We need two small angular air grippers, the kind whose two fingers swing shut, for people who build assembly and packing machines. Our dealers sell by bore, so make one 16 mm single acting (one hose, closes on air, opens by itself when the air goes off) and one 10 mm double acting. Count on 3,000 of each a year. They're mid-priced: cost matters, but a gripper that sticks on a line loses us a dealer. We have our own lathes, mills, grinders, presses and assembly benches, and outside suppliers for castings, sheet work, mouldings, profiles, heat treatment, plating and catalogue parts.

At 5 bar each finger must close with 0.31 N m on the 16 and 0.10 N m on the 10, to carry parts of 155 g and 50 g. They run at 180 cycles a minute on dry air, at -10 to 60 °C, from 2.5 bar (16) or 1 bar (10) up to 6 bar. The fingers should open at least 25° between them and close at least 8° past parallel. The 16 must tell a 24 V controller "open" and "closed". On the 10 the fitter wants to set finger speed with a screwdriver. With everything fitted except hoses and leads, stay inside 75 x 38 x 26 mm and 110 g for the 16, and 60 x 32 x 19 mm and 45 g for the 10.

Customers already own plates and jaws, so these are fixed (16 / 10). Rear recess: 17 / 11 mm, 1.5 deep. Rear screws: two M4 on a 22 x 15 diagonal / two M3 on 18 x 12. Broad-face screws: M4, 24 apart, 24.5 from the rear / M3, 16 apart, 23 from the rear. Ports: M5 / M3. Finger section: 8 x 7 / 6.4 x 4 mm. Jaw screws: M3, 4 and 11 mm from the tip / M2.5, 3 and 8.7 mm. Finger centrelines when parallel: 16 / 10 mm apart.

# The design

Pairs of figures are for the 16 / the 10, in mm unless marked.

## What the jaws and the bore leave open

Straight fingers with centrelines 16 / 10 apart put the pivots 8 / 5 from the bore's axis. That fixes the lever for anything that drives the fingers from the middle. The bore fixes the piston area, so the moment has to come from the layout.

A part held 20 mm from the pivot gets 0.31 / 0.02 = 15.5 N from each finger, or 5 N on the 10. That is ten times the weight of 155 g or 50 g. Scaled up to 6 bar, the 16's 0.31 N m becomes 0.37, or 17.6 N near the fingertip.

I give each finger 15° outward and 5° inward: 30° open and 10° past parallel.

## Getting the moment out of the bore

Moments are per finger, at 5 bar with the fingers parallel, before friction. The 16 also loses 24 N x 4 mm = 0.10 N m to whatever reopens it.

| Layout | 16, N m | 10, N m | Verdict |
|---|---|---|---|
| One piston, pulling | 75 N x 4 mm - 0.10 = 0.20 | 29 x 2.5 = 0.07 | too weak |
| One piston, pushing with its full face | 100 N x 4 mm - 0.10 = 0.30 | 39 x 2.5 = 0.098 | too weak even without friction |
| Two pistons in line on one rod | 0.50 | 0.15 | strong enough, but needs a sealed wall between them and a second air feed |
| Two pistons driven apart | 75 N x (8 + 5) mm / 2 - 0.10 = 0.39 | 29 x (5 + 4.5) / 2 = 0.14 | chosen |

Air enters between the pistons. Rear piston A pulls the fingers' inner arms back. Front piston B, a ring round A's rod, pushes their outer arms forward. One chamber feeds both. With a part gripped, the pull and the push on a finger largely cancel at its pivot. At the end of an empty stroke they don't, and the 16's pivot takes about 75 N at 6 bar.

## Two fingers on one rod

Links would need two extra pieces and more pins. Instead each inner arm ends in an open fork over a roller on one centre pin. The forks are 2.2 / 1.3 thick and offset from the middle, so two identical fingers, one turned over, cross inside the rod's 4.6 / 2.8 slot. A's stroke is 8 x (tan 15° + tan 5°) = 2.84, or 1.78 on the 10.

The outer arms carry side rollers of 4 / 3.2 diameter, which run on a hard plate with two wings, pressed on B. The wings run in the finger slot, so B can't turn.

The fork's prongs are slender. At 6 bar the 16's roller puts up to 45 N on one of them. About 1.9 from the load the prong is 1.4 x 2.2: 45 x 1.9 / 0.72 mm³ = 120 MPa. That is about a sixth of the fatigue limit of hardened 420 stainless, roughly 700, so the prong holds even if a cast surface halves that limit. Stopping heavy jaws is the harder case; see the check.

Each finger turns on a 3 / 2.5 shaft held in both cheeks of the body and locked by a set screw.

## Opening when the air is off

The 16's spring has 0.9 wire and six working coils, and gives 19.5 N open and 25.7 N closed. Drag comes straight out of that, so squeezed O-rings are wrong for the sliding seals. Low-friction lip seals should drag about 5 N running and up to 15 N when breaking out after a dwell. That leaves a factor of 1.7 when breaking out fully closed, but only 1.3 if a part was held with the fingers nearly open.

At 2.5 bar, fully open, the two pistons are worth 56 N at A, against 19.5 + 15 = 34.5 N of spring and breakout friction.

The 10 opens on air. Its piston A sees pressure from both sides and gets a two-way seal.

A urethane bumper between the pistons ends the opening. A meeting the cap ends the closing. At 6 bar the 16's cap then passes 122.5 x 1.2 = 147 N to its retaining ring.

## Air ways and speed

The upper port feeds the gap between the pistons. The lower port reaches the room behind A through a lengthwise gallery, drilled from the rear and shut by a pressed ball.

- **10:** a needle with a 1:20 point throttles a 0.8 seat in that path. It has six turns of travel, a screwdriver slot and a lock nut, and the housing keeps it captive.
- **16:** nobody asked to adjust it, so a fixed 0.5 throttle under the closing port limits the fingers' speed. A plug closes the unused valve hole. The lower port only breathes, through a sponge filter under a drilled plug.

## Open and closed signals

A magnetic rubber ring on A works two bought switches in grooves along the narrow faces. At its own end of the stroke each sensor is 2.2 from the magnet's middle; at the other end it is 5.0 away. The switch responds within about 3. The far switch is turned end for end, since facing the same way as the near one it would overhang the rear by 3.8. The 2.6 leads leave sideways, 39 behind the front face on the near side and 18 on the far side, clear of the fingers. Each runs to its own input of the controller. The 10's body has the grooves too, but no switches.

## Pieces, materials and processes

| Piece | Material | Process and what it asks |
|---|---|---|
| Body | aluminium 6061-T6 | extruded with both grooves, about 130 m a year for the 16; sawn, milled, hard anodised, bore honed |
| Finger | stainless 420 | investment cast, 6,000 a year of each size; rounded corners, ground flanks and bore (the 10's bore is reamed) |
| Lever shafts | stainless 420 | turned, hardened, ground |
| Rollers, centre pin | steel C45 | turned, hardened, ground |
| Pistons A, B | aluminium 6061-T6 | turned, hard anodised; A slotted, its rod lapped |
| Wing plate | stainless 420 | laser cut flat, hardened, ground |
| Bumper | TPU | moulded ring |
| Cap | acetal | turned from rod |
| Spring | stainless 304 | coiled |
| Plugs, needle, housing | brass C360 | turned, nickel plated |
| Switch bracket | acetal | moulded, 1° draft |

Bought: seals and O-rings, magnets, needle rollers, set screws, E-rings, retaining rings, balls, filter, lock nut, switches and their screws.

## Assembly and service

1. Press in the gallery ball. Grease each moving piece as it goes in.
2. Put seal, magnet and bumper on A. Press the wing plate on B, fit its seals and slide B on the rod. Add the centre rollers, centre pin and E-ring.
3. Push the piston set in from the front. No spring loads it yet.
4. Pin a side roller into each finger, with retaining compound. Slide each fork over its centre roller, swing the finger home, push in the shaft and lock it.
5. From the rear fit the spring (16), cap and retaining ring.
6. Fit the plugs or the needle valve, then the switches.

30° cones lead the seals into the bore. The rear opens by removing one ring (hold the 16's cap against its spring), and a finger comes out once its set screw is slack and its shaft is pushed through.

## Check against the brief

| Target | Verdict |
|---|---|
| 0.31 / 0.10 N m | to be tested. The 16 works out at 0.40 before friction at both ends of travel. The 10 has 0.133 before friction at its worst, fully open |
| 155 / 50 g | to be tested with the moment |
| 2.5 / 1 to 6 bar | to be tested on the 16; missed on the 10, which can stick at 1 bar after a dwell. There it starts to close with 10 N and opens with 7.9 N, against about 4 N of running friction, but breaking out at the 16's ratio takes up to 4 x 15 / 5 = 12 N. Before release it needs seals with lighter lips that break out well under 7.9 N; whether they still seal at 1 bar has to be tested |
| The 16 opens by itself | to be tested; see below |
| 180 cycles a minute | to be tested; a cycle has 0.33 s |
| Opening and closing angle | 30° for 25° and 10° for 8° as drawn, but not assured in production. The 8° lets A stop at most 0.14 / 0.09 early, and ISO 2768-m lets its length alone vary by ±0.3 / ±0.2. The lengths that set both stops need closer tolerances |
| Signals at 24 V | to be tested on samples |
| Speed set by screwdriver | met: a stroke works out at 0.11 s with the needle half a turn open and 0.015 s at four turns, though the lock nut also needs a 4 mm spanner |
| Size | met: 63.5 x 34.1 x 23.6 with switches, of 75 x 38 x 26; 53.0 x 28.7 x 16.4 with the needle fully out, of 60 x 32 x 19 |
| Mass | to be weighed; expected 96 g with switches, and 39 g |
| Dry air, -10 to 60 °C | to be tested; greased for life |
| Customers' jaws | met: section 8 x 7 / 6.4 x 4, M3 at 4 and 11 / M2.5 at 3 and 8.7 from the tip, centrelines 16 / 10 apart |
| Customers' plates and ports | recess (17 / 11, 1.5 deep), screws (M4 on 22 x 15 and 24 / M3 on 18 x 12 and 16) and ports (M5 / M3) met. Rear plates met too: the 16's switches end at least 3.5 ahead of the rear face. The brief lists no plates for the narrow faces. On the 16 they would need a relief along the groove, as the brackets stand 0.5 proud, and a gap for the lead. The buyer has yet to say whether customers mount there; if so, the bracket's pad must come down flush and the lead needs another way out |
| Mid price | not costed; needs suppliers' prices and our shop times at 3,000 a year of each |

The model doesn't yet have the changes needed before release: the 10 still has its present seals, the stops have only general tolerances, and the forks and throttle are as described above.

Two weak spots remain. Reopening the 16 rests on estimated seal friction, so first samples get a pull test after an hour closed and after an hour on a part held nearly open, also at -10 °C. If one sticks, the spring must be stronger. And long steel jaws closing empty could bring a fork to about 670 MPa, close to its fatigue limit of about 700, which a cast surface lowers. That can crack a fork, so it needs thicker prongs or a finer throttle, and the largest jaw allowed has to be worked out. Users with larger ones should fit a speed controller in the supply line.

design.py (build123d, millimetres) builds the pieces and their assembly, and ends with product, the parts list, where each made piece names the folder of its shop programs. Its other words: bodies: what moves as one, the first standing still; joins: how the copies of a body hold; joints: a tree, each at 0 in the pose drawn; after: joints that move first; holds_by: the pair that keeps a setting, or hand, or load; stops: copies that meet at the end of a range; loops: pins that close a linkage; followers: pushed along until they touch; springs: their two ends; order: each copy with the way it comes from, and how far; show: about six seconds of the product at work; stands: false if it is held, hung or bolted down; mounted: what a wall, door or bench holds; comes_out: pulls right out; yearly: how many are made in a year; spec: the ratings, loads, sizes and flows of such a product; drives: what moves each axis; tools: tool points with their payload; harnesses: wires and cables with their ends, holds and runs, cut to length; tolerances: datums, sizes and fits that matter, by piece. Part 1 of 2:

FILE: design.py
"""Two angular air grippers of one series, fingers open: 16 mm bore single acting with two switches, 10 mm bore double acting.

Air at the upper port drives two pistons apart. Piston A pulls the fingers' forks back, the wings on piston B push their
side rollers forward, and the fingers close. The spring (16), or air at the lower port (10), opens them.
X runs rearward from a body's front face, Y across the fingers; the ports face -Y.
"""

from math import acos, atan2, cos, dist, pi, radians, sin, sqrt, tan
from types import SimpleNamespace

from build123d import *


# ---------------------------------------------------------------- sliding seals: groove depth, seal width, groove width
LARGE_LIP = SimpleNamespace(depth=2, width=2.8, groove=3.2)  # pneumatic mini-Y lip seal for the JIS B 2406 groove P12
SMALL_LIP = SimpleNamespace(depth=1.5, width=2.1, groove=2.5)  # the same for the grooves P5, P7 and P8
TWO_WAY = SimpleNamespace(depth=1.75, width=1.4, groove=1.8)  # pneumatic Z-profile piston seal, for air from either side

# ---------------------------------------------------------------- sizes by bore: (16 mm, 10 mm)
SERIES = dict(
    # body
    bore=(16, 10),
    length=(44.6, 38.6),
    width=(30.6, 23),
    height=(23.6, 16.4),
    slot_depth=(13.3, 10.3),
    groove_depth=(5.8, 5.4),
    counterbore=(17, 11),  # at both ends; the rear one is the H9 locating recess
    mark_x=(5.2, 4.7),  # two dimples beside the near shaft
    mark_ys=((-11.5, -13.9), (-7.9, -9.9)),
    # mounting threads, ISO metric coarse
    mount_thread=(4, 3),
    broad_from_rear=(24.5, 23),
    broad_pitch=(24, 16),
    broad_depth=(8, 5),
    broad_core=(3.4, 2.6),
    side_from_rear=(30, 27),
    side_pitch=(16, 11.4),
    side_depth=(6.5, 6),
    rear_pattern=((22, 15), (18, 12)),
    rear_depth=(8, 6),
    # air
    port_thread=(5, 3),  # M5 x 0.8 and M3 x 0.5 pneumatic ports
    port_from_rear=(18.5, 19),
    port_pitch=(13, 11),
    port_depth=(6, 4),
    shut_port_floor=(7.3, 5.2),
    shut_passage_ahead=(1, 0),  # of its port's middle; the pistons meet there
    open_passage=(1.2, 0.6),  # in the 10 it leaves a rim of 0.55 round the needle's seat
    valve_from_rear=(7, 7.3),
    valve_z=(-6.5, -5.6),
    valve_sink=(1.4, 0),  # the blanking plug's head lies flush
    valve_floor=(7.3, 5.5),
    gallery_y=(-9, -4.2),
    gallery_z=(-6.5, -6.3),
    # fingers
    pivot_x=(3.9, 2.8),
    pivot_y=(8, 5),
    shaft=(3, 2.5),
    set_screw=(3, 2.5),
    finger_length=(22.6, 17.2),
    finger_flat=(16, 12),
    finger_width=(8, 6.4),
    finger_thick=(7, 4),
    jaw_thread=(3, 2.5),
    jaw_from_tip=(4, 3),
    jaw_pitch=(7, 5.7),
    knee=((-3.2, 4.4), (-1.9, 2.3)),  # outer side of the root, from the pivot
    shoulder=((-1.6, 5.8), (-0.9, 5.2)),
    fork_width=(7, 5.6),
    fork_reach=(9.3, 6),
    # rollers
    roller_at=((2.5, 5), (2.5, 4.5)),  # behind and outboard of the pivot
    roller_d=(4, 3.2),
    roller_length=(5, 4),
    needle_roller=((2, 7.8), (1.5, 5.8)),  # DIN 5402-3
    centre_roller_d=(4.5, 3.2),
    pin_d=(3, 2),
    pin_head=((4, 0.5), (2.8, 0.4)),
    e_ring=((2.3, 6, 0.6), (1.5, 4, 0.4)),  # DIN 6799: groove, outside, thickness
    # pistons
    rod=(8, 5),
    rod_nose=(2.8, 2),  # ahead of the centre pin
    rod_slot=(4.6, 2.8),
    rod_slot_depth=(8, 6),
    wing_span=(28.4, 21),
    wing_thick=(1.9, 1.4),  # sheet of 2 and 1.5, ground on the track
    spigot=(11, 7),
    hub=(11, 6.5),  # carries the magnet
    bumper_d=(12.5, 7.5),
    land=(1.2, 1.5),  # beside a piston seal
    a_seal=(LARGE_LIP, TWO_WAY),
    b_seal=(LARGE_LIP, SMALL_LIP),
    rod_seal=(SMALL_LIP, SMALL_LIP),
    circlip=((17.8, 3.9, 2.1, 1.7, 4.4), (11.4, 3.3, 1.5, 1.2, 3)),  # DIN 472: groove, lug, back, plier hole, gap
    # ratings at 0.5 MPa
    moment=(0.31, 0.10),  # N m a finger
    payload=(0.155, 0.05),  # kg, a tenth of the grip 20 mm from the pivot
    place=((0, 0), (-80, 0)),  # in line, so that both switch leads run clear to the sides
)
G16, G10 = GRIPPERS = [SimpleNamespace(**{name: pair[i] for name, pair in SERIES.items()}) for i in (0, 1)]

# ---------------------------------------------------------------- sizes of both
OPEN, CLOSED = 15, -5  # each finger's angle from the bore's axis
STROKE_SECONDS = 0.05
RATED_BAR, MAX_BAR = 5, 6
PITCH = {2.5: 0.45, 3: 0.5, 4: 0.7, 5: 0.8}
DRILL_POINT = 140
TAP_ROOM = 2  # pitches of drilled hole under a blind thread
MOUTH = 0.3  # chamfer of holes, slots, ends and finger edges
CHAMFER_CORNER = 0.2  # radius at the foot of a chamfer's inside corner
EDGE = 0.15  # chamfer of the smallest pieces
RUN_PLAY, SLIDE_PLAY, SIDE_PLAY = 0.03, 0.08, 0.1  # pins in their holes; pistons and rod; between flat faces
SPIGOT_PRESS = 0.02  # in the wing plate; the thrust goes through the shoulder
LEAST_GROUND_BORE, UNGROUND_PLAY, REAMED_OVER = 3, 0.1, 0.03  # finer holes in hardened pieces are drilled or reamed over size
BOND_GAP = 0.05  # hardened ears this fine can't be sized for a press fit, so the needle roller is set in retaining compound
BODY_CORNER = 0.4
MARK_D = 0.8
LEAD_ANGLE = 30  # where the seals enter the bore and pass the rod's tip
SEAL_PRESS, LIP_THICK, HEEL_PLAY = 0.2, 0.3, 0.15  # a free lip or crown stands so far into its track; a lip's tip; round the heel
SEAL_WEB = 0.4  # thickness of the two-way seal's foot, web and crown
GLAND_WEB = 1  # between piston B's inner and outer groove
GROOVE_MOUTH, GROOVE_WIDTH, GROOVE_WALL = 5, 6.4, 3.9  # switch groove: upright for GROOVE_WALL, then 45 degrees to the mouth
RECESS_DEPTH = 1.5
CIRCLIP_THICK, CIRCLIP_SLOT = 1, 1.1  # DIN 472
SET_SCREW_LENGTH = 5
NECK_WIDTH, NECK_DEPTH = 2.65, 0.15  # on a lever shaft, where its set screw bears
ROOT_STEP, ROOT_RAMP, FINGER_CORNER, FORK_FILLET = 0.3, 0.7, 0.8, 1.5
FORK_UNDER = 0.8  # a fork's straight, ground flanks run on so far past the roller's deepest place
EAR_UNDER = 0.25  # a side roller stands proud of its ears by more than its play
POCKET_AHEAD, POCKET_UNDER, POCKET_CORNER = 1, 0.2, 1.3  # room round a side roller
SPOT_PLAY, PIN_END = 0.2, 1.2  # round the centre pin's head; beyond its groove
SPIGOT_SHORT, SPIGOT_RELIEF = 0.1, 0.25  # behind the wings' face; clear of the rod
BUMPER_THICK, BUMPER_GRIP, BUMPER_TIGHT = 1.5, 0.25, 0.2  # it snaps into a groove of the rod
MAGNET_LENGTH, MAGNET_UNDER = 3, 0.5
CAP_FLANGE, CAP_SPIGOT_END, CAP_BOSS_UNDER = 0.8, 4.1, 3
CAP_CORD, CAP_GLAND, CAP_GLAND_AT = 1, (1.3, 0.8), 1.9  # the gasket seals in the bore, and so passes recess and circlip groove 0.3 clear
# Vented, the greased lips drag about 0.04 N a mm of seal line: 5 N in all at piston A, and up to 15 N in breaking out after a dwell.
SPRING_D, SPRING_WIRE, SPRING_COILS, SPRING_FREE = 8.5, 0.9, 6, 21.5  # 19.5 N open, 25.7 N closed
SPRING_POCKET, SPRING_IN_PISTON, SPRING_IN_CAP = 9, 6.9, 2.8

# air ways: lower port, gallery, needle valve or blanking plug, room behind piston A
OPEN_PORT_FLOOR = 7.3
GALLERY_D, BALL_D, BALL_SUNK = 1.9, 2, 1.3  # a pressed ball shuts the gallery
SHUT_PASSAGE_D, SEAT_D = 1.5, 0.8
THROTTLE_D, THROTTLE_AT, THROTTLE_DEPTH = 0.5, 1, 3  # the 16 has no needle: a fixed throttle under its upper port limits the fingers' speed
PASSAGE_SLANT, PASSAGE_RIM = 10, 0.05  # slanted in the 10, whose ports lie outside the bore
VALVE_THREAD, VALVE_PITCH, VALVE_CORE, VALVE_SHANK, VALVE_TAPPED = 3.5, 0.35, 3.2, 4.4, 4.95  # ISO metric fine
VALVE_NECK, VALVE_GLAND = (3, 0.9), (3.9, 0.9)  # diameter and length
VALVE_CORD, VALVE_MOUTH = 0.6, 4.1  # O-ring and its lead-in
PLUG_HEAD, PLUG_SINK_D, PLUG_SLOT = 5.2, 5.8, 0.8
VENT_LENGTH, VENT_SUNK, VENT_HOLE = 5, 0.3, 1.2
FILTER_D = 4
HOUSING_HEX, HOUSING_HEAD = 4.5, 1
HOUSING_BORE = 2.2
NEEDLE_THREAD, NEEDLE_PITCH, NEEDLE_PROUD, NEEDLE_SLOT = 2, 0.25, 4.4, (0.5, 0.9)
NEEDLE_END = (1.6, 1)  # diameter and length of the plain, slotted end
# The 1:20 point opens 0.015 mm2 a turn: a stroke takes 0.11 s at half a turn, 0.056 s at one, 0.015 s at four. Two more turns clear the seat.
NEEDLE_TIP, NEEDLE_POINT = 0.75, 1  # it tapers up to the seat's size over this length
NEEDLE_CONE, NEEDLE_STEM = 0.3, 1.2  # a blunt cone behind the point shuts the seat, so that the point can't wedge
NEEDLE_COLLAR_AT, NEEDLE_LAND, NEEDLE_GLAND, NEEDLE_RELIEF = 2.2, 0.4, 0.8, 1.6
NEEDLE_LIFT, NEEDLE_TRAVEL = 0.25, 1.5  # off its seat as set, and at most
NUT_HEX, NUT_HEIGHT = 4, 1.6  # the sizes of ISO 4032 M2, with the needle's fine thread

# switch and bracket; heights are from the groove's floor
SWITCH_D, SWITCH_LENGTH, SWITCH_RIB, SWITCH_AXIS, SWITCH_TOP = 4, 22, 2.6, 2.6, 5.2
SWITCH_SCREW, SWITCH_SCREW_LENGTH, SWITCH_SCREW_AT, SWITCH_SCREW_SLOT = 2.5, 5, 2.5, (0.4, 0.9)
LAMP_AT, LAMP = 10, (3, 1.4, 0.15)
BRACKET_LENGTH, BRACKET_FOOT, BRACKET_TOP, BRACKET_END_WALL, BRACKET_PLAY, DRAFT = 16, 1, 5.4, 0.8, 0.1, 1
PAD_LENGTH, PAD_TOP, PAD_HOLE, PAD_HOLE_AT = 5.6, 6.3, 2.8, 3.4
# The sensor sits 6 behind a switch's front end; it is on while the magnet's middle is within about 3.
NEAR_SWITCH_X = 19.1  # it reports open
LEAD_D, LEAD_AT, LEAD_RUN = 2.6, 20, 22  # a lead leaves sideways, so far behind its switch's front end, and is drawn so long

# ---------------------------------------------------------------- sizes worked out


def swung(g, point, angle):
    """X and Y in the body of a point of the far finger, at that finger angle."""
    (u, v), a = point, radians(angle)
    return g.pivot_x + u * cos(a) + v * sin(a), g.pivot_y + v * cos(a) - u * sin(a)


for g in GRIPPERS:
    g.slot = g.finger_width + SIDE_PLAY
    g.groove_floor = g.width / 2 - g.groove_depth
    g.lead_in = (g.counterbore - g.bore) / 2 / tan(radians(LEAD_ANGLE))
    g.set_screw_z = -round((g.height + g.slot) / 4, 1)
    g.set_screw_depth = g.width / 2 - g.pivot_y - g.shaft / 4
    g.port_x, g.valve_x = g.length - g.port_from_rear, g.length - g.valve_from_rear
    g.gap_x = g.port_x - g.shut_passage_ahead
    g.pivots = [(g.pivot_x, side * g.pivot_y) for side in (-1, 1)]
    g.marks = [(g.mark_x, y) for y in g.mark_ys]
    g.broad_holes = [(g.length - g.broad_from_rear, side * g.broad_pitch / 2) for side in (-1, 1)]
    g.side_holes = [(g.length - g.side_from_rear, side * g.side_pitch / 2) for side in (-1, 1)]
    g.rear_holes = [(side * g.rear_pattern[0] / 2, -side * g.rear_pattern[1] / 2) for side in (-1, 1)]
    g.jaw_holes = [g.jaw_from_tip + k * g.jaw_pitch - g.finger_length for k in (0, 1)]
    g.shaft_length = g.height - 2 * MOUTH
    g.pivot_hole = g.shaft + REAMED_OVER * (g.shaft < LEAST_GROUND_BORE)
    g.ear = g.roller_d / 2 - EAR_UNDER
    g.ear_hole = g.needle_roller[0] + BOND_GAP
    g.fork_slot_end = g.pivot_y - FORK_UNDER
    g.fork_thick = (g.rod_slot - 2 * SIDE_PLAY) / 2
    g.fork_faces = (-SIDE_PLAY / 2 - g.fork_thick, -SIDE_PLAY / 2)
    g.root_start = (g.finger_flat - g.finger_length + ROOT_RAMP, g.finger_thick / 2 + ROOT_STEP)
    g.fork_step = [(g.root_start[0], -g.root_start[1]), (g.fork_width / 2 + 1, -g.finger_thick / 2)]
    g.pocket_front = g.roller_at[0] - g.roller_d / 2 - POCKET_AHEAD
    g.pocket_floor = g.roller_at[1] - g.roller_d / 2 - POCKET_UNDER
    g.pocket_width = g.roller_length + SIDE_PLAY
    g.wing_width = g.finger_width - 2 * SIDE_PLAY
    g.grip = (1.5 - g.finger_length, -g.finger_thick / 2, 0)
    g.thrust = RATED_BAR / 10 * pi / 4 * (g.bore**2 - g.rod**2) * (1 + g.roller_at[1] / g.pivot_y)  # N of both pistons, referred to A
    # diameters at the floors of the seal grooves
    g.a_root, g.b_root, g.cap_root = (g.bore - 2 * depth for depth in (g.a_seal.depth, g.b_seal.depth, CAP_GLAND[1]))
    g.rod_gland = g.rod + 2 * g.rod_seal.depth
    # the chain along the bore, fingers open
    g.pin_x = g.pivot_x - g.pivot_y * tan(radians(OPEN))
    g.stroke = g.pivot_x - g.pivot_y * tan(radians(CLOSED)) - g.pin_x
    g.rod_x = g.pin_x - g.rod_nose
    g.wing_x = swung(g, g.roller_at, OPEN)[0] + g.roller_d / 2
    g.wing_stroke = swung(g, g.roller_at, OPEN)[0] - swung(g, g.roller_at, CLOSED)[0]
    g.b_x = g.wing_x + g.wing_thick
    g.b_length = round(g.gap_x - BUMPER_THICK / 2 - g.b_x, 1)
    g.b_outer_gland = g.b_length - g.land - g.b_seal.groove
    g.b_inner_gland = g.b_outer_gland - GLAND_WEB - g.rod_seal.groove
    g.a_hub = round(g.b_x + g.b_length + BUMPER_THICK - g.rod_x, 2)
    g.a_gland = g.a_hub + MAGNET_LENGTH + g.land
    g.a_length = g.a_gland + g.a_seal.groove + g.land
    g.cap_x = g.length - RECESS_DEPTH - CIRCLIP_THICK
    g.cap_seat_x = g.cap_x - CAP_FLANGE - SIDE_PLAY / 2
    g.gasket_x, g.gasket_bore = g.cap_x - CAP_GLAND_AT - CAP_GLAND[0] / 2, g.bore - 2 * CAP_CORD
    g.cap_length = round(g.cap_x - g.rod_x - g.a_length - g.stroke, 2)  # its boss ends the stroke

ROD_LEAD_IN = MOUTH / tan(radians(LEAD_ANGLE))
SPRING_X = G16.rod_x + G16.a_length - SPRING_IN_PISTON
SPRING_FITTED = G16.cap_x - G16.cap_length + SPRING_IN_CAP - SPRING_X
MAGNET_X = G16.rod_x + G16.a_hub + (MAGNET_LENGTH + G16.stroke) / 2  # at half stroke; the two sensors lie equally far ahead and behind
FAR_SWITCH_X = 2 * MAGNET_X - NEAR_SWITCH_X  # it reports closed; turned end for end, it stays ahead of the rear face
FILTER_LENGTH = OPEN_PORT_FLOOR - VENT_SUNK - VENT_LENGTH
SEAT_DEPTH = G10.width / 2 + G10.gallery_y
NEEDLE_SUNK = G10.valve_floor + NEEDLE_POINT - NEEDLE_LIFT
NEEDLE_LENGTH = NEEDLE_SUNK + NEEDLE_PROUD
NEEDLE_COLLAR_END = NEEDLE_COLLAR_AT + 2 * NEEDLE_LAND + NEEDLE_GLAND
HOUSING_ROOF = NEEDLE_COLLAR_END - NEEDLE_SUNK + NEEDLE_TRAVEL - NEEDLE_LIFT  # the collar stops here, so the needle is captive
LOW = (Align.CENTER, Align.CENTER, Align.MIN)
HIGH = (Align.CENTER, Align.CENTER, Align.MAX)


def air_passages(g):
    """The fine air holes of a body: start, direction, diameter, depth."""
    holes = [((g.length, g.gallery_y, g.gallery_z), (-1, 0, 0), GALLERY_D, g.port_from_rear - g.port_thread / 5)]
    for d, x, z, floor, core in ((SHUT_PASSAGE_D, g.gap_x, g.port_pitch / 2, g.shut_port_floor, g.port_thread - PITCH[g.port_thread]),
                                 (g.open_passage, g.valve_x, g.valve_z, g.valve_floor, VALVE_CORE)):
        inward = -z / abs(z) if abs(z) > g.bore / 2 else 0
        slant, y = radians(PASSAGE_SLANT * inward), floor - g.width / 2
        start = (x, y, z + inward * ((core - d) / 2 - PASSAGE_RIM))
        holes.append((start, (0, cos(slant), sin(slant)), d, -y - g.bore / 6))
    if g is G16:  # its closing passage stops short of the bore, and centres the throttle's drill
        (x, y, z), way, d, _ = holes[1]
        holes[1:2] = [((x, y, z), way, d, THROTTLE_AT), ((x, y + THROTTLE_AT, z), way, THROTTLE_D, THROTTLE_DEPTH)]
    return holes


# ---------------------------------------------------------------- sketches and holes that several pieces use


def half_section(*points):
    """The sketch of a turned shape about Z, from (diameter, z) corners."""
    with BuildSketch(Plane.XZ) as section:
        with BuildLine():
            Polyline(*[(d / 2, z) for d, z in points], close=True)
        make_face()
    return section.sketch


def ring_section(inner, outer, z, width):
    """The sketch of a plain ring or groove about Z."""
    return half_section((inner, z), (outer, z), (outer, z + width), (inner, z + width))


def barrel_section(d, z0, z1, edge=MOUTH):
    """The sketch of a cylinder with both ends chamfered."""
    return half_section((0, z0), (d - 2 * edge, z0), (d, z0 + edge), (d, z1 - edge), (d - 2 * edge, z1), (0, z1))


def point_length(d):
    return d / 2 / tan(radians(DRILL_POINT / 2))


def drilled(d, depth, mouth=0):
    """A drilled hole down from z = 0, with the drill's point and a chamfered mouth."""
    with BuildPart() as hole:
        top = [(d + 2 * mouth, 0), (d, -mouth)] if mouth else [(d, 0)]
        revolve(half_section((0, 0), *top, (d, -depth), (0, -depth - point_length(d))), Axis.Z)
    return hole.part


def tapped(d, depth, floor=None, core=None, mouth=MOUTH):
    """A coarse thread down from z = 0, over its core hole."""
    with BuildPart() as hole:
        revolve(half_section((0, 0), (d + 2 * mouth, 0), (d, -mouth), (d, -depth), (0, -depth)), Axis.Z)
        add(drilled(core or d - PITCH[d], floor or depth + TAP_ROOM * PITCH[d]))
    return hole.part


def on_side(g, side, x, z, sunk=0):
    """A place on the near (-1) or far (1) narrow face, with Z outward and X rearward."""
    return Plane((x, side * (g.width / 2 - sunk), z), x_dir=(1, 0, 0), z_dir=(0, side, 0)).location


def on_axis(x, way=1):
    """A place on the bore's axis, with Z rearward (1) or forward (-1) and X across the fingers."""
    return Plane((x, 0, 0), x_dir=(0, 1, 0), z_dir=(way, 0, 0)).location


# ---------------------------------------------------------------- body


def body_profile(g):
    """The extruded section, with a switch groove in each narrow face."""
    lip = g.groove_floor + GROOVE_WALL
    flank = [(g.groove_floor, GROOVE_WIDTH / 2), (lip, GROOVE_WIDTH / 2),
             (lip + (GROOVE_WIDTH - GROOVE_MOUTH) / 2, GROOVE_MOUTH / 2), (g.width, GROOVE_MOUTH / 2)]
    with BuildSketch() as profile:
        Rectangle(g.width, g.height)
        with PolarLocations(0, 2):
            Polygon(*[(y, -z) for y, z in flank], *flank[::-1], align=None, mode=Mode.SUBTRACT)
        fillet(profile.vertices(), BODY_CORNER)
    return profile.sketch


def body(g):
    with BuildPart() as part:
        with BuildSketch(Plane.YZ):
            RectangleRounded(g.width, g.height, BODY_CORNER)
        extrude(amount=g.length)
        chamfer(part.faces().filter_by(Plane.YZ).edges(), MOUTH)
        extrude(Plane.YZ * body_profile(g), amount=g.length, mode=Mode.INTERSECT)
        # bore, with a lead-in for the seals at each end; the rear one is also the cap's seat, with the circlip groove behind it
        wide, rim = g.counterbore, g.counterbore + 2 * MOUTH
        revolve(on_axis(0) * half_section(
            (0, 0), (rim, 0), (wide, MOUTH), (wide, g.slot_depth), (g.bore, g.slot_depth + g.lead_in), (g.bore, g.cap_seat_x - g.lead_in),
            (wide, g.cap_seat_x), (wide, g.length - MOUTH), (rim, g.length), (0, g.length)), Axis.X, mode=Mode.SUBTRACT)
        revolve(on_axis(g.length, -1) * ring_section(g.bore, g.circlip[0], RECESS_DEPTH, CIRCLIP_SLOT), Axis.X, mode=Mode.SUBTRACT)
        # finger slot, with lead-ins for the wings in front and for the fingers at both sides
        with BuildSketch(Plane.XZ):
            cheek = [(0, g.slot / 2 + MOUTH), (MOUTH, g.slot / 2), (g.slot_depth, g.slot / 2)]
            Polygon(*[(x, -z) for x, z in cheek], *cheek[::-1], align=None)
        extrude(amount=g.width, both=True, mode=Mode.SUBTRACT)
        for side in (-1, 1):
            with BuildSketch(on_side(g, side, 0, 0)):
                RectangleRounded(2 * (g.slot_depth + MOUTH), g.slot + 2 * MOUTH, MOUTH + CHAMFER_CORNER)
            extrude(amount=-MOUTH - CHAMFER_CORNER / 2, taper=45, mode=Mode.SUBTRACT)
        # shaft holes through both cheeks, with their set screws
        for broad_face in (Plane.XY.offset(g.height / 2), Plane.XY.rotated((180, 0, 0)).offset(g.height / 2)):
            with Locations(broad_face):
                with Locations(*g.pivots):
                    add(drilled(g.shaft, g.height / 2, MOUTH), mode=Mode.SUBTRACT)
                with Locations(*g.broad_holes):
                    add(tapped(g.mount_thread, g.broad_depth, g.height / 2, g.broad_core), mode=Mode.SUBTRACT)
        with Locations(*[on_side(g, side, g.pivot_x, g.set_screw_z) for side in (-1, 1)]):
            add(tapped(g.set_screw, g.set_screw_depth, mouth=EDGE), mode=Mode.SUBTRACT)
        with Locations(*[(x, y, g.height / 2) for x, y in g.marks]):
            Cone(0, MARK_D / 2, MARK_D / 2, align=HIGH, mode=Mode.SUBTRACT)
        # mounting threads of the far and rear faces
        with Locations(*[on_side(g, 1, x, z) for x, z in g.side_holes]):
            add(tapped(g.mount_thread, g.side_depth, mouth=EDGE), mode=Mode.SUBTRACT)
        with Locations(on_axis(g.length)), Locations(*g.rear_holes):
            add(tapped(g.mount_thread, g.rear_depth, mouth=EDGE), mode=Mode.SUBTRACT)
        # ports: the upper shuts the fingers, the lower opens them
        for z, floor in ((g.port_pitch / 2, g.shut_port_floor), (-g.port_pitch / 2, OPEN_PORT_FLOOR)):
            with Locations(on_side(g, -1, g.port_x, z)):
                add(tapped(g.port_thread, g.port_depth, floor), mode=Mode.SUBTRACT)
        # stepped hole for the needle valve or its blanking plug
        with Locations(on_side(g, -1, g.valve_x, g.valve_z)):
            for d, depth in ((PLUG_SINK_D, g.valve_sink), (VALVE_GLAND[0], g.valve_sink + VALVE_GLAND[1]),
                             (VALVE_THREAD, g.valve_sink + VALVE_TAPPED), (VALVE_CORE, g.valve_floor)):
                if depth:
                    Cylinder(d / 2, depth, align=HIGH, mode=Mode.SUBTRACT)
            with Locations((0, 0, -g.valve_sink)):
                Cone(0, VALVE_MOUTH / 2, VALVE_MOUTH / 2 / tan(radians(LEAD_ANGLE)), align=HIGH, mode=Mode.SUBTRACT)
            if g is G10:
                add(drilled(SEAT_D, SEAT_DEPTH), mode=Mode.SUBTRACT)
        for start, way, d, depth in air_passages(g):
            with Locations(Plane(start, z_dir=-Vector(way)).offset(EDGE)):
                add(drilled(d, depth + EDGE), mode=Mode.SUBTRACT)
    return part.part


# ---------------------------------------------------------------- fingers and linkage


def ear_tangent(g, point, hand):
    """Where a line from the point meets the roller's ear at a tangent."""
    ear_x, ear_y = g.roller_at
    turn = atan2(point[1] - ear_y, point[0] - ear_x) + hand * acos(g.ear / dist(point, g.roller_at))
    return ear_x + g.ear * cos(turn), ear_y + g.ear * sin(turn)


def finger_outline(g):
    """A finger seen along its shaft: tip toward -X, the roller's ear toward +Y, the fork toward -Y."""
    tip, half, fork = -g.finger_length, g.finger_thick / 2, g.fork_width / 2
    flat_end, (root_x, root) = tip + g.finger_flat, g.root_start
    rear, front = ear_tangent(g, (fork, 0), 1), ear_tangent(g, g.shoulder, -1)
    corners = [(fork, 0), (fork, -g.fork_reach), (-fork, -g.fork_reach), (-fork, -root), (root_x, -root), (flat_end, -half),
               (tip, -half), (tip, half), (flat_end, half), (root_x, root), g.knee, g.shoulder]
    with BuildSketch() as outline:
        with BuildLine():
            Polyline(rear, *corners, front)
            RadiusArc(front, rear, g.ear)
        make_face()
        for corner in corners:
            fillet(outline.vertices().sort_by_distance(corner)[0], FORK_FILLET if corner == (-fork, -root) else FINGER_CORNER)
    return outline.sketch


def beside_fork(g, stock=0):
    """The area in which a finger is only as thick as its fork."""
    (x0, y0), (x1, y1) = g.fork_step
    with BuildSketch() as area:
        Polygon((x0, -g.width), (x1, -g.width), (x1, y1 - stock), (x0, y0 - stock), align=None)
    return area.sketch


def finger(g):
    """Origin on the pivot. The fork lies below the middle, so that two fingers, one turned over, cross in the rod's slot."""
    with BuildPart() as part:
        extrude(finger_outline(g), amount=g.finger_width / 2, both=True)
        chamfer(part.faces().filter_by(Plane.XY).edges(), MOUTH)
        for z, way in zip(g.fork_faces, (-1, 1)):
            extrude(Pos(Z=z) * beside_fork(g), amount=g.finger_width, dir=(0, 0, way), mode=Mode.SUBTRACT)
        with BuildSketch():  # open slot for the centre roller, with a flared mouth
            SlotCenterPoint((0, -g.fork_reach), (0, -g.fork_slot_end), g.centre_roller_d)
            with Locations((0, -g.fork_reach)):
                RegularPolygon(g.centre_roller_d / 2 + MOUTH, 4)
        extrude(amount=g.finger_width, both=True, mode=Mode.SUBTRACT)
        with BuildSketch(Plane.YZ), Locations(*[(-g.fork_reach, z) for z in g.fork_faces]):  # lead-ins to the rod's slot
            RegularPolygon(MOUTH, 4)
        extrude(amount=g.fork_width, both=True, mode=Mode.SUBTRACT)
        with BuildSketch(Plane.XZ.offset(-g.pocket_floor)), Locations((g.pocket_front, 0)):  # side roller's pocket
            RectangleRounded(g.finger_flat, g.pocket_width, POCKET_CORNER, align=(Align.MIN, Align.CENTER))
        extrude(amount=-g.finger_flat, mode=Mode.SUBTRACT)
        Hole(g.pivot_hole / 2)
        for way in (-1, 1):
            with Locations(Plane((0, 0, way * g.finger_width / 2), z_dir=(0, 0, way))):
                add(drilled(g.shaft, g.finger_width / 2, EDGE), mode=Mode.SUBTRACT)
            with Locations(Plane((*g.roller_at, way * g.finger_width / 2), z_dir=(0, 0, way))):
                add(drilled(g.ear_hole, g.finger_width / 4, EDGE), mode=Mode.SUBTRACT)  # the needle roller's seat
            with Locations(*[Plane((x, way * g.finger_thick / 2, 0), z_dir=(0, way, 0)) for x in g.jaw_holes]):
                add(drilled(g.jaw_thread, g.finger_thick / 2, EDGE), mode=Mode.SUBTRACT)  # threads for the user's jaws
    return part.part


def lever_shaft(g):
    d = g.shaft - RUN_PLAY
    with BuildPart() as part:
        revolve(barrel_section(d, -g.shaft_length / 2, g.shaft_length / 2), Axis.Z)
        revolve(ring_section(g.shaft - 2 * NECK_DEPTH, d, g.set_screw_z - NECK_WIDTH / 2, NECK_WIDTH), Axis.Z, mode=Mode.SUBTRACT)
    return part.part


def roller_sizes(g, kind):
    """Diameter, bore and length of a side or centre roller."""
    if kind == "side":
        return g.roller_d, g.needle_roller[0] + UNGROUND_PLAY, g.roller_length
    return g.centre_roller_d - RUN_PLAY, g.pin_d + UNGROUND_PLAY * (g.pin_d < LEAST_GROUND_BORE), g.fork_thick


def roller(d, bore, length):
    with BuildPart() as part:
        revolve(barrel_section(d, -length / 2, length / 2, EDGE), Axis.Z)
        Hole(bore / 2)
    return part.part


def centre_pin_sizes(g):
    """Z of the E-ring's groove and of the pin's end, from under its head."""
    groove = g.pin_head[1] - g.rod - g.e_ring[2] - SIDE_PLAY / 2
    return groove, groove - PIN_END


def centre_pin(g):
    groove, end = centre_pin_sizes(g)
    with BuildPart() as part:
        revolve(barrel_section(g.pin_d - RUN_PLAY, end, g.pin_head[1]), Axis.Z)
        Cylinder(g.pin_head[0] / 2, g.pin_head[1], align=LOW)
        revolve(ring_section(g.e_ring[0], g.pin_d, groove, g.e_ring[2] + SIDE_PLAY), Axis.Z, mode=Mode.SUBTRACT)
    return part.part


# ---------------------------------------------------------------- pistons and cap


def piston_a(g):
    """Origin at the rod's tip, Z rearward; the centre pin runs along Y."""
    rod, head = g.rod - SLIDE_PLAY, g.bore - SLIDE_PLAY
    with BuildPart() as part:
        revolve(half_section((0, 0), (rod - 2 * MOUTH, 0), (rod, ROD_LEAD_IN), (rod, g.a_length), (0, g.a_length)), Axis.Z)
        revolve(barrel_section(g.hub, g.a_hub, g.a_length, EDGE), Axis.Z)
        revolve(barrel_section(head, g.a_hub + MAGNET_LENGTH, g.a_length), Axis.Z)
        revolve(ring_section(g.rod - 2 * BUMPER_GRIP, rod, g.a_hub - BUMPER_THICK, BUMPER_THICK), Axis.Z, mode=Mode.SUBTRACT)
        revolve(ring_section(g.a_root, head, g.a_gland, g.a_seal.groove), Axis.Z, mode=Mode.SUBTRACT)
        Box(g.bore, g.rod_slot, g.rod_slot_depth, align=LOW, mode=Mode.SUBTRACT)
        with Locations(Plane((0, g.rod / 2, g.rod_nose), z_dir=(0, 1, 0))):
            CounterBoreHole(g.pin_d / 2, (g.pin_head[0] + SPOT_PLAY) / 2, g.pin_head[1])
        if g is G16:
            with Locations((0, 0, g.a_length)):
                Cylinder(SPRING_POCKET / 2, SPRING_IN_PISTON, align=HIGH, mode=Mode.SUBTRACT)
    return part.part


def piston_b(g):
    """Origin on the shoulder that pushes the wing plate, Z rearward."""
    nose, relief = SPIGOT_SHORT - g.wing_thick, g.rod + 2 * SPIGOT_RELIEF
    with BuildPart() as part:
        revolve(barrel_section(g.bore - SLIDE_PLAY, 0, g.b_length), Axis.Z)
        revolve(barrel_section(g.spigot + SPIGOT_PRESS, nose, g.b_length), Axis.Z)
        revolve(half_section((0, nose), (relief, nose), (relief, 0), (g.rod, SPIGOT_RELIEF), (g.rod, g.b_length - MOUTH),
                             (g.rod + 2 * MOUTH, g.b_length), (0, g.b_length)), Axis.Z, mode=Mode.SUBTRACT)
        revolve(ring_section(g.b_root, g.bore, g.b_outer_gland, g.b_seal.groove), Axis.Z, mode=Mode.SUBTRACT)
        revolve(ring_section(g.rod, g.rod_gland, g.b_inner_gland, g.rod_seal.groove), Axis.Z, mode=Mode.SUBTRACT)
    return part.part


def wing_outline(g):
    with BuildSketch() as outline:
        Circle(g.bore / 2)
        Rectangle(g.wing_span, g.wing_width)
        fillet(outline.vertices(), FINGER_CORNER)
    return outline.sketch


def wing_plate(g):
    """The hard track of the side rollers; its wings run in the body's slot and keep piston B from turning."""
    with BuildPart() as part:
        extrude(wing_outline(g), amount=g.wing_thick)
        Hole(g.spigot / 2)
    return part.part


def bumper(g):
    """Ends the opening stroke between the pistons, and keeps the magnet on its hub."""
    with BuildPart() as part:
        revolve(ring_section(g.rod - 2 * BUMPER_GRIP - BUMPER_TIGHT, g.bumper_d, 0, BUMPER_THICK), Axis.Z)
    return part.part


def cap(g):
    """Origin on the face that bears on the circlip, Z into the bore."""
    flange, spigot = g.counterbore - SIDE_PLAY, g.bore - SIDE_PLAY
    with BuildPart() as part:
        revolve(half_section((0, 0), (flange - 2 * EDGE, 0), (flange, EDGE), (flange, CAP_FLANGE), (spigot, CAP_FLANGE + g.lead_in),
                             (spigot, CAP_SPIGOT_END - MOUTH), (spigot - 2 * MOUTH, CAP_SPIGOT_END), (0, CAP_SPIGOT_END)), Axis.Z)
        revolve(barrel_section(g.bore - CAP_BOSS_UNDER, 0, g.cap_length), Axis.Z)
        revolve(ring_section(g.cap_root, flange, CAP_GLAND_AT, CAP_GLAND[0]), Axis.Z, mode=Mode.SUBTRACT)
        if g is G16:
            with Locations((0, 0, g.cap_length)):
                Cylinder(SPRING_POCKET / 2, SPRING_IN_CAP, align=HIGH, mode=Mode.SUBTRACT)
    return part.part


def make_body_16(): return body(G16)
def make_body_10(): return body(G10)
def make_finger_16(): return finger(G16)
def make_finger_10(): return finger(G10)
def make_lever_shaft_16(): return lever_shaft(G16)
def make_lever_shaft_10(): return lever_shaft(G10)
def make_side_roller_16(): return roller(*roller_sizes(G16, "side"))
def make_side_roller_10(): return roller(*roller_sizes(G10, "side"))
def make_centre_roller_16(): return roller(*roller_sizes(G16, "centre"))
def make_centre_roller_10(): return roller(*roller_sizes(G10, "centre"))
def make_centre_pin_16(): return centre_pin(G16)
def make_centre_pin_10(): return centre_pin(G10)
def make_piston_a_16(): return piston_a(G16)
def make_piston_a_10(): return piston_a(G10)
def make_piston_b_16(): return piston_b(G16)
def make_piston_b_10(): return piston_b(G10)
def make_wing_plate_16(): return wing_plate(G16)
def make_wing_plate_10(): return wing_plate(G10)
def make_bumper_16(): return bumper(G16)
def make_bumper_10(): return bumper(G10)
def make_cap_16(): return cap(G16)
def make_cap_10(): return cap(G10)


# ---------------------------------------------------------------- only in the single-acting 16


def make_spring():
    with BuildPart() as part:
        revolve(ring_section(SPRING_D - 2 * SPRING_WIRE, SPRING_D, 0, SPRING_FITTED), Axis.Z)
    return part.part


def make_vent_plug():
    """Keeps the filter in the lower port, through which the spring's room breathes."""
    with BuildPart() as part:
        revolve(barrel_section(G16.port_thread, -VENT_LENGTH, 0, PITCH[G16.port_thread] / 2), Axis.Z)
        Hole(VENT_HOLE / 2)
        Box(PLUG_SLOT, PLUG_SINK_D, PLUG_SLOT, align=HIGH, mode=Mode.SUBTRACT)
    return part.part


def valve_shank_section():
    """The O-ring's neck and the fine thread under the blanking plug's or needle housing's head."""
    neck, length = VALVE_NECK
    return half_section((0, 0), (neck, 0), (neck, -length), (VALVE_THREAD, -length),
                        (VALVE_THREAD, (VALVE_THREAD - neck) / 2 - VALVE_SHANK), (neck, -VALVE_SHANK), (0, -VALVE_SHANK))


def make_blanking_plug():
    with BuildPart() as part:
        Cylinder(PLUG_HEAD / 2, G16.valve_sink, align=LOW)
        chamfer(part.edges().sort_by(Axis.Z)[-1], EDGE)
        revolve(valve_shank_section(), Axis.Z)
        with Locations((0, 0, G16.valve_sink)):
            Box(PLUG_SLOT, PLUG_SINK_D, PLUG_SLOT, align=HIGH, mode=Mode.SUBTRACT)
    return part.part


def bracket_channel():
    """The room for the switch: its round back bears on two 45 degree lips, its rib stands between them."""
    lean, lips = tan(radians(DRAFT)), SWITCH_AXIS + SWITCH_D / sqrt(2)
    wide, narrow = SWITCH_D / 2 + BRACKET_PLAY, SWITCH_RIB / 2 + BRACKET_PLAY
    flank = [(wide + lean * (lips - wide), 0), (wide, lips - wide), (narrow + BRACKET_PLAY, lips - narrow - BRACKET_PLAY), (narrow, BRACKET_TOP)]
    with BuildPart() as channel:
        with BuildSketch(Plane.YZ):
            Polygon(*flank, *[(-y, z) for y, z in flank[::-1]], align=None)
        extrude(amount=2 * BRACKET_LENGTH)
        split(bisect_by=Plane((BRACKET_END_WALL, 0, 0), z_dir=(1, 0, -lean)))
    return channel.part


def make_switch_bracket():
    """Two rails, a bridge and an end wall that stops the switch. Origin on the groove's floor under its front end, Z outward."""
    lean, lips = tan(radians(DRAFT)), GROOVE_WALL + GROOVE_WIDTH / 2
    wide, narrow = GROOVE_WIDTH / 2 - 2 * BRACKET_PLAY, GROOVE_MOUTH / 2 - 2 * BRACKET_PLAY
    flank = [(wide + lean * (lips - wide - BRACKET_FOOT), BRACKET_FOOT), (wide, lips - wide), (narrow, lips - narrow),
             (narrow - lean * (PAD_TOP - lips + narrow), PAD_TOP)]
    with BuildPart() as part:
        with BuildSketch(Plane.YZ):
            Polygon(*flank, *[(-y, z) for y, z in flank[::-1]], align=None)
        extrude(amount=BRACKET_LENGTH)
        with BuildSketch(Plane.XZ):
            Polygon((0, 0), (BRACKET_LENGTH, 0), (BRACKET_LENGTH - lean * BRACKET_TOP, BRACKET_TOP), (PAD_LENGTH, BRACKET_TOP),
                    (PAD_LENGTH - lean * (PAD_TOP - BRACKET_TOP), PAD_TOP), (lean * PAD_TOP, PAD_TOP), align=None)
        extrude(amount=GROOVE_WIDTH, both=True, mode=Mode.INTERSECT)
        add(bracket_channel(), mode=Mode.SUBTRACT)
        with Locations((PAD_HOLE_AT, 0, BRACKET_TOP)):  # for the screwdriver
            Cylinder(PAD_HOLE / 2, PAD_TOP, align=LOW, mode=Mode.SUBTRACT)
    return part.part


# ---------------------------------------------------------------- only in the double-acting 10


def make_needle_housing():
    """Origin under its head."""
    with BuildPart() as part:
        with BuildSketch():
            RegularPolygon(HOUSING_HEX / 2, 6, major_radius=False)
        extrude(amount=HOUSING_HEAD)
        Cone(HOUSING_HEX / 2 + HOUSING_HEAD - EDGE, HOUSING_HEX / 2 - EDGE, HOUSING_HEAD, align=LOW, mode=Mode.INTERSECT)
        revolve(valve_shank_section(), Axis.Z)
        Hole(NEEDLE_THREAD / 2)
        revolve(half_section((0, HOUSING_ROOF), (HOUSING_BORE, HOUSING_ROOF), (HOUSING_BORE, EDGE - VALVE_SHANK),
                             (HOUSING_BORE + 2 * EDGE, -VALVE_SHANK), (0, -VALVE_SHANK)), Axis.Z, mode=Mode.SUBTRACT)
    return part.part


def make_speed_needle():
    """Origin at its point, which throttles the seat between the gallery and the room behind piston A."""
    collar, top, (end, end_length) = HOUSING_BORE - SLIDE_PLAY, NEEDLE_LENGTH, NEEDLE_END
    with BuildPart() as part:
        revolve(half_section(
            (0, 0), (NEEDLE_TIP, 0), (SEAT_D, NEEDLE_POINT), (NEEDLE_STEM, NEEDLE_POINT + NEEDLE_CONE), (NEEDLE_STEM, NEEDLE_COLLAR_AT),
            (collar, NEEDLE_COLLAR_AT), (collar, NEEDLE_COLLAR_END), (NEEDLE_THREAD, NEEDLE_COLLAR_END),
            (NEEDLE_THREAD, top - end_length - (NEEDLE_THREAD - end) / 2), (end, top - end_length), (end, top), (0, top)), Axis.Z)
        revolve(ring_section(NEEDLE_STEM, collar, NEEDLE_COLLAR_AT + NEEDLE_LAND, NEEDLE_GLAND), Axis.Z, mode=Mode.SUBTRACT)
        revolve(ring_section(NEEDLE_RELIEF, collar, NEEDLE_COLLAR_END, NEEDLE_GLAND), Axis.Z, mode=Mode.SUBTRACT)
        with Locations((0, 0, top)):
            Box(NEEDLE_SLOT[0], HOUSING_HEX, NEEDLE_SLOT[1], align=HIGH, mode=Mode.SUBTRACT)
    return part.part


# ---------------------------------------------------------------- bought pieces


def make_o_ring(bore, cord):
    with BuildPart() as part:
        Torus((bore + cord) / 2, cord / 2)
    return part.part


def make_lip_seal(inner, outer, width):
    """Drawn free. Origin in its middle; the lips point to +Z, toward the air, which presses them home."""
    with BuildPart() as part:
        sides = [[(d - 2 * way * HEEL_PLAY, -width / 2), (d - 2 * way * HEEL_PLAY, 0), (d + 2 * way * SEAL_PRESS, width / 2),
                  (d + 2 * way * (SEAL_PRESS - LIP_THICK), width / 2)] for d, way in ((outer, 1), (inner, -1))]
        revolve(half_section(*sides[0], ((inner + outer) / 2, 0), *sides[1][::-1]), Axis.Z)
    return part.part


def make_two_way_seal():
    """Drawn free: a foot in the groove, a slanted web that bends, and a crown on the bore."""
    foot, crown = G10.a_root + SEAL_WEB - SEAL_PRESS, G10.bore - SEAL_WEB + 2 * SEAL_PRESS
    corners = [Vector(d, side * (TWO_WAY.width - SEAL_WEB)) / 2 for d in (foot, crown) for side in (-1, 1)]
    with BuildPart() as part:
        with BuildSketch(Plane.XZ):
            for start, end in zip(corners, corners[1:]):
                SlotCenterPoint((start + end) / 2, end, SEAL_WEB)
        revolve(axis=Axis.Z)
    return part.part


def make_magnet(g):
    with BuildPart() as part:
        revolve(ring_section(g.hub, g.bore - MAGNET_UNDER, 0, MAGNET_LENGTH), Axis.Z)
    return part.part


def make_needle_roller(g):
    d, length = g.needle_roller
    with BuildPart() as part:
        revolve(barrel_section(d, -length / 2, length / 2, EDGE), Axis.Z)
    return part.part


def make_set_screw(g):
    with BuildPart() as part:
        revolve(barrel_section(g.set_screw, -SET_SCREW_LENGTH, 0, 0.12 * g.set_screw), Axis.Z)
        with BuildSketch():
            RegularPolygon(g.set_screw / 4, 6, major_radius=False)
        extrude(amount=-0.3 * SET_SCREW_LENGTH, mode=Mode.SUBTRACT)
    return part.part


def make_e_ring(g):
    groove, outside, thick = g.e_ring
    with BuildPart() as part:
        with BuildSketch():
            Circle(outside / 2)
            Circle(groove / 2, mode=Mode.SUBTRACT)
            Rectangle(outside, 0.8 * groove, align=(Align.MIN, Align.CENTER), mode=Mode.SUBTRACT)
        extrude(amount=thick)
    return part.part


def make_circlip(g):
    """As sprung into its groove, with the gap toward +Y."""
    groove, lug, back, hole, gap = g.circlip
    reach, across = groove / 2 - lug + hole, gap / 2 + hole
    eyes = [(side * across, sqrt(reach**2 - across**2)) for side in (-1, 1)]
    with BuildPart() as part:
        with BuildSketch():
            Circle(groove / 2)
            with Locations((0, 0.2 * back)):
                Circle(groove / 2 - 0.8 * back, mode=Mode.SUBTRACT)
            Rectangle(2 * across, groove, align=(Align.CENTER, Align.MIN), mode=Mode.SUBTRACT)
            with Locations(*eyes):
                Circle(hole)
                Circle(hole / 2, mode=Mode.SUBTRACT)
        extrude(amount=CIRCLIP_THICK)
    return part.part


def make_gallery_ball():
    with BuildPart() as part:
        Sphere(BALL_D / 2)
    return part.part


def make_vent_filter():
    with BuildPart() as part:
        Cylinder(FILTER_D / 2, FILTER_LENGTH, align=LOW)
    return part.part


def make_lock_nut():
    with BuildPart() as part:
        with BuildSketch():
            RegularPolygon(NUT_HEX / 2, 6, major_radius=False)
        extrude(amount=NUT_HEIGHT)
        revolve(barrel_section(1.2 * NUT_HEX, 0, NUT_HEIGHT, 0.11 * NUT_HEX), Axis.Z, mode=Mode.INTERSECT)
        Hole(NEEDLE_THREAD / 2)
    return part.part


def make_switch():
    """Potted solid-state switch. Origin on the groove's floor under its front end, Z outward."""
    with BuildPart() as part:
        with BuildSketch(Plane.YZ), Locations((0, SWITCH_AXIS)):
            Circle(SWITCH_D / 2)
            Rectangle(SWITCH_RIB, SWITCH_TOP - SWITCH_AXIS, align=(Align.CENTER, Align.MIN))
        extrude(amount=SWITCH_LENGTH)
        with Locations((SWITCH_SCREW_AT, 0, 0)):
            Hole(SWITCH_SCREW / 2)
        with BuildSketch(Plane.XY.offset(SWITCH_TOP)), Locations((LAMP_AT, 0)):  # the lamp's window
            SlotOverall(*LAMP[:2])
        extrude(amount=-LAMP[2], mode=Mode.SUBTRACT)
    return part.part


def make_switch_screw():
    """Its tip, the origin, bears on the groove's floor and lifts switch and bracket against the groove's lips."""
    with BuildPart() as part:
        revolve(barrel_section(SWITCH_SCREW, 0, SWITCH_SCREW_LENGTH), Axis.Z)
        with Locations((0, 0, SWITCH_SCREW_LENGTH)):
            Box(SWITCH_SCREW_SLOT[0], SWITCH_D, SWITCH_SCREW_SLOT[1], align=HIGH, mode=Mode.SUBTRACT)
    return part.part


# ---------------------------------------------------------------- places


def frame(g):
    return Pos(*g.place, g.height / 2)


def in_bore(g, x, way=1):
    return frame(g) * on_axis(x, way)


def finger_places(g):
    """The near finger, which is turned over, and the far one."""
    return [frame(g) * Rot(X=turn) * Pos(g.pivot_x, g.pivot_y) * Rot(Z=-OPEN) for turn in (180, 0)]


def set_screw_places(g):
    sunk = g.width / 2 - g.pivot_y - g.shaft / 2 + NECK_DEPTH - SET_SCREW_LENGTH
    return [frame(g) * on_side(g, side, g.pivot_x, g.set_screw_z, sunk) for side in (-1, 1)]


def in_valve(g, sunk=0):
    return frame(g) * on_side(g, -1, g.valve_x, g.valve_z, g.valve_sink + sunk)


def in_vent(sunk):
    return frame(G16) * on_side(G16, -1, G16.port_x, -G16.port_pitch / 2, sunk)


def lip_seals(g):
    """Inside, outside and width of each lip seal."""
    return {"Piston seal": (g.b_root, g.bore, g.b_seal.width), "Rod seal": (g.rod, g.rod_gland, g.rod_seal.width)}


SWITCH_PLACES = [frame(G16) * on_side(G16, side, x, 0, G16.groove_depth) * Rot(Z=turn)
                 for side, x, turn in ((-1, NEAR_SWITCH_X, 0), (1, FAR_SWITCH_X, 180))]
BRACKET_PLACES = [place * Pos(SWITCH_SCREW_AT - PAD_HOLE_AT) for place in SWITCH_PLACES]

if __name__ == "__main__":
    a, b = G16, G10
    finger_16, finger_10 = make_finger_16(), make_finger_10()
    assembly = Compound(children=[
        frame(a) * make_body_16(),  # Body 16-1
        *[place * finger_16 for place in finger_places(a)],  # Finger 16
        *[place * Pos(*a.roller_at) * make_side_roller_16() for place in finger_places(a)],  # Side roller 16
        *[place * Pos(*a.roller_at) * make_needle_roller(a) for place in finger_places(a)],  # Needle roller 16
        *[frame(a) * Pos(*pivot) * make_lever_shaft_16() for pivot in a.pivots],  # Lever shaft 16
        *[place * make_set_screw(a) for place in set_screw_places(a)],  # Set screw 16, thread lock
        in_bore(a, a.rod_x) * make_piston_a_16(),  # Piston A 16-1
        frame(a) * Pos(a.pin_x, 0, a.rod / 2 - a.pin_head[1]) * make_centre_pin_16(),  # Centre pin 16-1
        *[frame(a) * Pos(a.pin_x, 0, side * sum(a.fork_faces) / 2) * make_centre_roller_16() for side in (-1, 1)],  # Centre roller 16
        frame(a) * Pos(a.pin_x, 0, -a.rod / 2 - a.e_ring[2]) * make_e_ring(a),  # E-ring 16-1
        in_bore(a, a.rod_x + a.a_hub - BUMPER_THICK) * make_bumper_16(),  # Bumper 16-1
        in_bore(a, a.rod_x + a.a_hub) * make_magnet(a),  # Magnet 16-1
        in_bore(a, a.b_x) * make_piston_b_16(),  # Piston B 16-1
        in_bore(a, a.wing_x) * make_wing_plate_16(),  # Wing plate 16-1
        in_bore(a, a.rod_x + a.a_gland + a.a_seal.groove / 2, -1) * make_lip_seal(*lip_seals(a)["Piston seal"]),  # Piston seal 16-1
        in_bore(a, a.b_x + a.b_outer_gland + a.b_seal.groove / 2) * make_lip_seal(*lip_seals(a)["Piston seal"]),  # Piston seal 16-2
        in_bore(a, a.b_x + a.b_inner_gland + a.rod_seal.groove / 2) * make_lip_seal(*lip_seals(a)["Rod seal"]),  # Rod seal 16-1
        in_bore(a, a.cap_x, -1) * make_cap_16(),  # Cap 16-1
        in_bore(a, a.gasket_x) * make_o_ring(a.gasket_bore, CAP_CORD),  # Cap gasket 16-1
        in_bore(a, a.cap_x) * make_circlip(a),  # Circlip 16-1
        in_bore(a, SPRING_X) * make_spring(),  # Spring-1
        in_vent(VENT_SUNK) * make_vent_plug(),  # Vent plug-1
        in_vent(OPEN_PORT_FLOOR) * make_vent_filter(),  # Vent filter-1
        in_valve(a) * make_blanking_plug(),  # Blanking plug-1
        *[place * make_switch_bracket() for place in BRACKET_PLACES],  # Switch bracket
        *[place * make_switch() for place in SWITCH_PLACES],  # Switch

        *[place * Pos(SWITCH_SCREW_AT) * make_switch_screw() for place in SWITCH_PLACES],  # Switch screw

        frame(b) * make_body_10(),  # Body 10-1
        *[place * finger_10 for place in finger_places(b)],  # Finger 10
        *[place * Pos(*b.roller_at) * make_side_roller_10() for place in finger_places(b)],  # Side roller 10
        *[place * Pos(*b.roller_at) * make_needle_roller(b) for place in finger_places(b)],  # Needle roller 10
        *[frame(b) * Pos(*pivot) * make_lever_shaft_10() for pivot in b.pivots],  # Lever shaft 10
        *[place * make_set_screw(b) for place in set_screw_places(b)],  # Set screw 10, thread lock
        in_bore(b, b.rod_x) * make_piston_a_10(),  # Piston A 10-1
        frame(b) * Pos(b.pin_x, 0, b.rod / 2 - b.pin_head[1]) * make_centre_pin_10(),  # Centre pin 10-1
        *[frame(b) * Pos(b.pin_x, 0, side * sum(b.fork_faces) / 2) * make_centre_roller_10() for side in (-1, 1)],  # Centre roller 10
        frame(b) * Pos(b.pin_x, 0, -b.rod / 2 - b.e_ring[2]) * make_e_ring(b),  # E-ring 10-1
        in_bore(b, b.rod_x + b.a_hub - BUMPER_THICK) * make_bumper_10(),  # Bumper 10-1
        in_bore(b, b.rod_x + b.a_hub) * make_magnet(b),  # Magnet 10-1
        in_bore(b, b.b_x) * make_piston_b_10(),  # Piston B 10-1
        in_bore(b, b.wing_x) * make_wing_plate_10(),  # Wing plate 10-1
        in_bore(b, b.rod_x + b.a_gland + b.a_seal.groove / 2) * make_two_way_seal(),  # Two-way piston seal-1
        in_bore(b, b.b_x + b.b_outer_gland + b.b_seal.groove / 2) * make_lip_seal(*lip_seals(b)["Piston seal"]),  # Piston seal 10-1
        in_bore(b, b.b_x + b.b_inner_gland + b.rod_seal.groove / 2) * make_lip_seal(*lip_seals(b)["Rod seal"]),  # Rod seal 10-1
        in_bore(b, b.cap_x, -1) * make_cap_10(),  # Cap 10-1
        in_bore(b, b.gasket_x) * make_o_ring(b.gasket_bore, CAP_CORD),  # Cap gasket 10-1
        in_bore(b, b.cap_x) * make_circlip(b),  # Circlip 10-1
        in_valve(b) * make_needle_housing(),  # Needle housing-1
        in_valve(b, NEEDLE_SUNK) * make_speed_needle(),  # Speed needle-1
        in_valve(b, NEEDLE_SUNK - (NEEDLE_COLLAR_AT + NEEDLE_COLLAR_END) / 2) * make_o_ring(NEEDLE_STEM, VALVE_CORD),  # Needle seal-1
        in_valve(b, -HOUSING_HEAD) * make_lock_nut(),  # Lock nut-1

        *[in_valve(g, VALVE_GLAND[1] / 2) * make_o_ring(VALVE_NECK[0], VALVE_CORD) for g in GRIPPERS],  # Valve seal
        *[frame(g) * Pos(g.length - BALL_SUNK, g.gallery_y, g.gallery_z) * make_gallery_ball() for g in GRIPPERS],  # Gallery ball
    ])

# ---------------------------------------------------------------- product
FRONT, REAR, NEAR, FAR, UP = [-1, 0, 0], [1, 0, 0], [0, -1, 0], [0, 1, 0], [0, 0, 1]
SIDES = ((1, "near", -1), (2, "far", 1))  # copy number, name, sign of Y
A_SEAL = {16: "Piston seal 16-1", 10: "Two-way piston seal-1"}
B_SEAL = {16: "Piston seal 16-2", 10: "Piston seal 10-1"}


def spot(place, x=0, y=0, z=0):
    """A point of the product, given in a piece's place."""
    return list((place * Pos(x, y, z)).position)


def copy(g, piece, number=1):
    name, comma, note = piece.partition(",")
    return f"{name} {g.bore}{comma}{note}-{number}"


def made(name, material, finish, **more):
    return {name: {"folder": name.lower().replace(" ", "_"), "material": material, "finish": finish, **more}}


def thread(male, d, pitch, z0, z1, place=Location()):
    return {"male": male, "d": d, "pitch": pitch, "from": spot(place, 0, 0, z0), "to": spot(place, 0, 0, z1)}


def put(name, way, travel, **more):
    return {"put": [name], "from": way, "travel": travel, **more}


def pieces(g):
    n = g.bore
    threads = [thread(False, VALVE_THREAD, VALVE_PITCH, -VALVE_GLAND[1], -VALVE_TAPPED, on_side(g, -1, g.valve_x, g.valve_z, g.valve_sink)),
               *[thread(False, g.port_thread, PITCH[g.port_thread], 0, -g.port_depth, on_side(g, -1, g.port_x, side * g.port_pitch / 2)) for side in (-1, 1)]]
    return {
        **made(f"Body {n}", "aluminium 6061-T6", "#dcdcdc satin anodised aluminium", threads=threads),
        **made(f"Finger {n}", "stainless steel 420", "#505050 blackened steel"),
        **made(f"Lever shaft {n}", "stainless steel 420", "stainless steel"),
        **made(f"Side roller {n}", "steel C45", "ground steel"),
        **made(f"Centre roller {n}", "steel C45", "ground steel"),
        **made(f"Centre pin {n}", "steel C45", "ground steel"),
        **made(f"Piston A {n}", "aluminium 6061-T6", "anodised aluminium"),
        **made(f"Piston B {n}", "aluminium 6061-T6", "anodised aluminium"),
        **made(f"Wing plate {n}", "stainless steel 420", "stainless steel"),
        **made(f"Bumper {n}", "TPU", "#d8c890 rubber"),
        **made(f"Cap {n}", "acetal (POM)", "black plastic"),
        **{f"{name} {n}": {"bought": "low-friction pneumatic mini-Y lip seal {:g} x {:g} x {:g}, u-cup, NBR 70, greased".format(*sizes),
                           "material": "rubber NBR", "finish": "black rubber"} for name, sizes in lip_seals(g).items()},
        f"Cap gasket {n}": {"bought": f"ORING {g.gasket_bore}x{CAP_CORD}", "material": "rubber NBR"},
        # the magnet is ferrite powder bonded in NBR
        f"Magnet {n}": {"bought": f"rubber magnet ring {n - MAGNET_UNDER} x {g.hub} x {MAGNET_LENGTH}, magnetised along",
                        "material": "rubber NBR", "finish": "#3a322e rubber", "grams": round(0.0036 * make_magnet(g).volume, 1)},
        f"Needle roller {n}": {"bought": "needle roller DIN 5402 {} x {}".format(*g.needle_roller), "material": "bearing steel 100Cr6, 60 HRC", "finish": "ground steel"},
        f"Set screw {n}, thread lock": {"bought": f"ISO4026 M{g.set_screw}x{SET_SCREW_LENGTH}", "finish": "blackened steel"},
        f"E-ring {n}": {"bought": f"DIN6799 {g.e_ring[0]}"},
        f"Circlip {n}": {"bought": f"bore circlip DIN 472 {g.counterbore} x {CIRCLIP_THICK}, groove {g.circlip[0]} x {CIRCLIP_SLOT}",
                         "material": "spring steel", "finish": "blackened spring steel", "flexible": True},
    }


def bodies(g):
    n = g.bore
    return {
        f"piston A {n}": [*[copy(g, piece) for piece in ("Piston A", "Centre pin", "Centre roller", "E-ring", "Bumper", "Magnet")], copy(g, "Centre roller", 2), A_SEAL[n]],
        f"piston B {n}": [copy(g, "Piston B"), copy(g, "Wing plate"), copy(g, "Rod seal"), B_SEAL[n]],
        **{f"{side} finger {n}": [copy(g, "Finger", k), copy(g, "Needle roller", k)] for k, side, _ in SIDES},
        **{f"{side} roller {n}": [copy(g, "Side roller", k)] for k, side, _ in SIDES},
    }
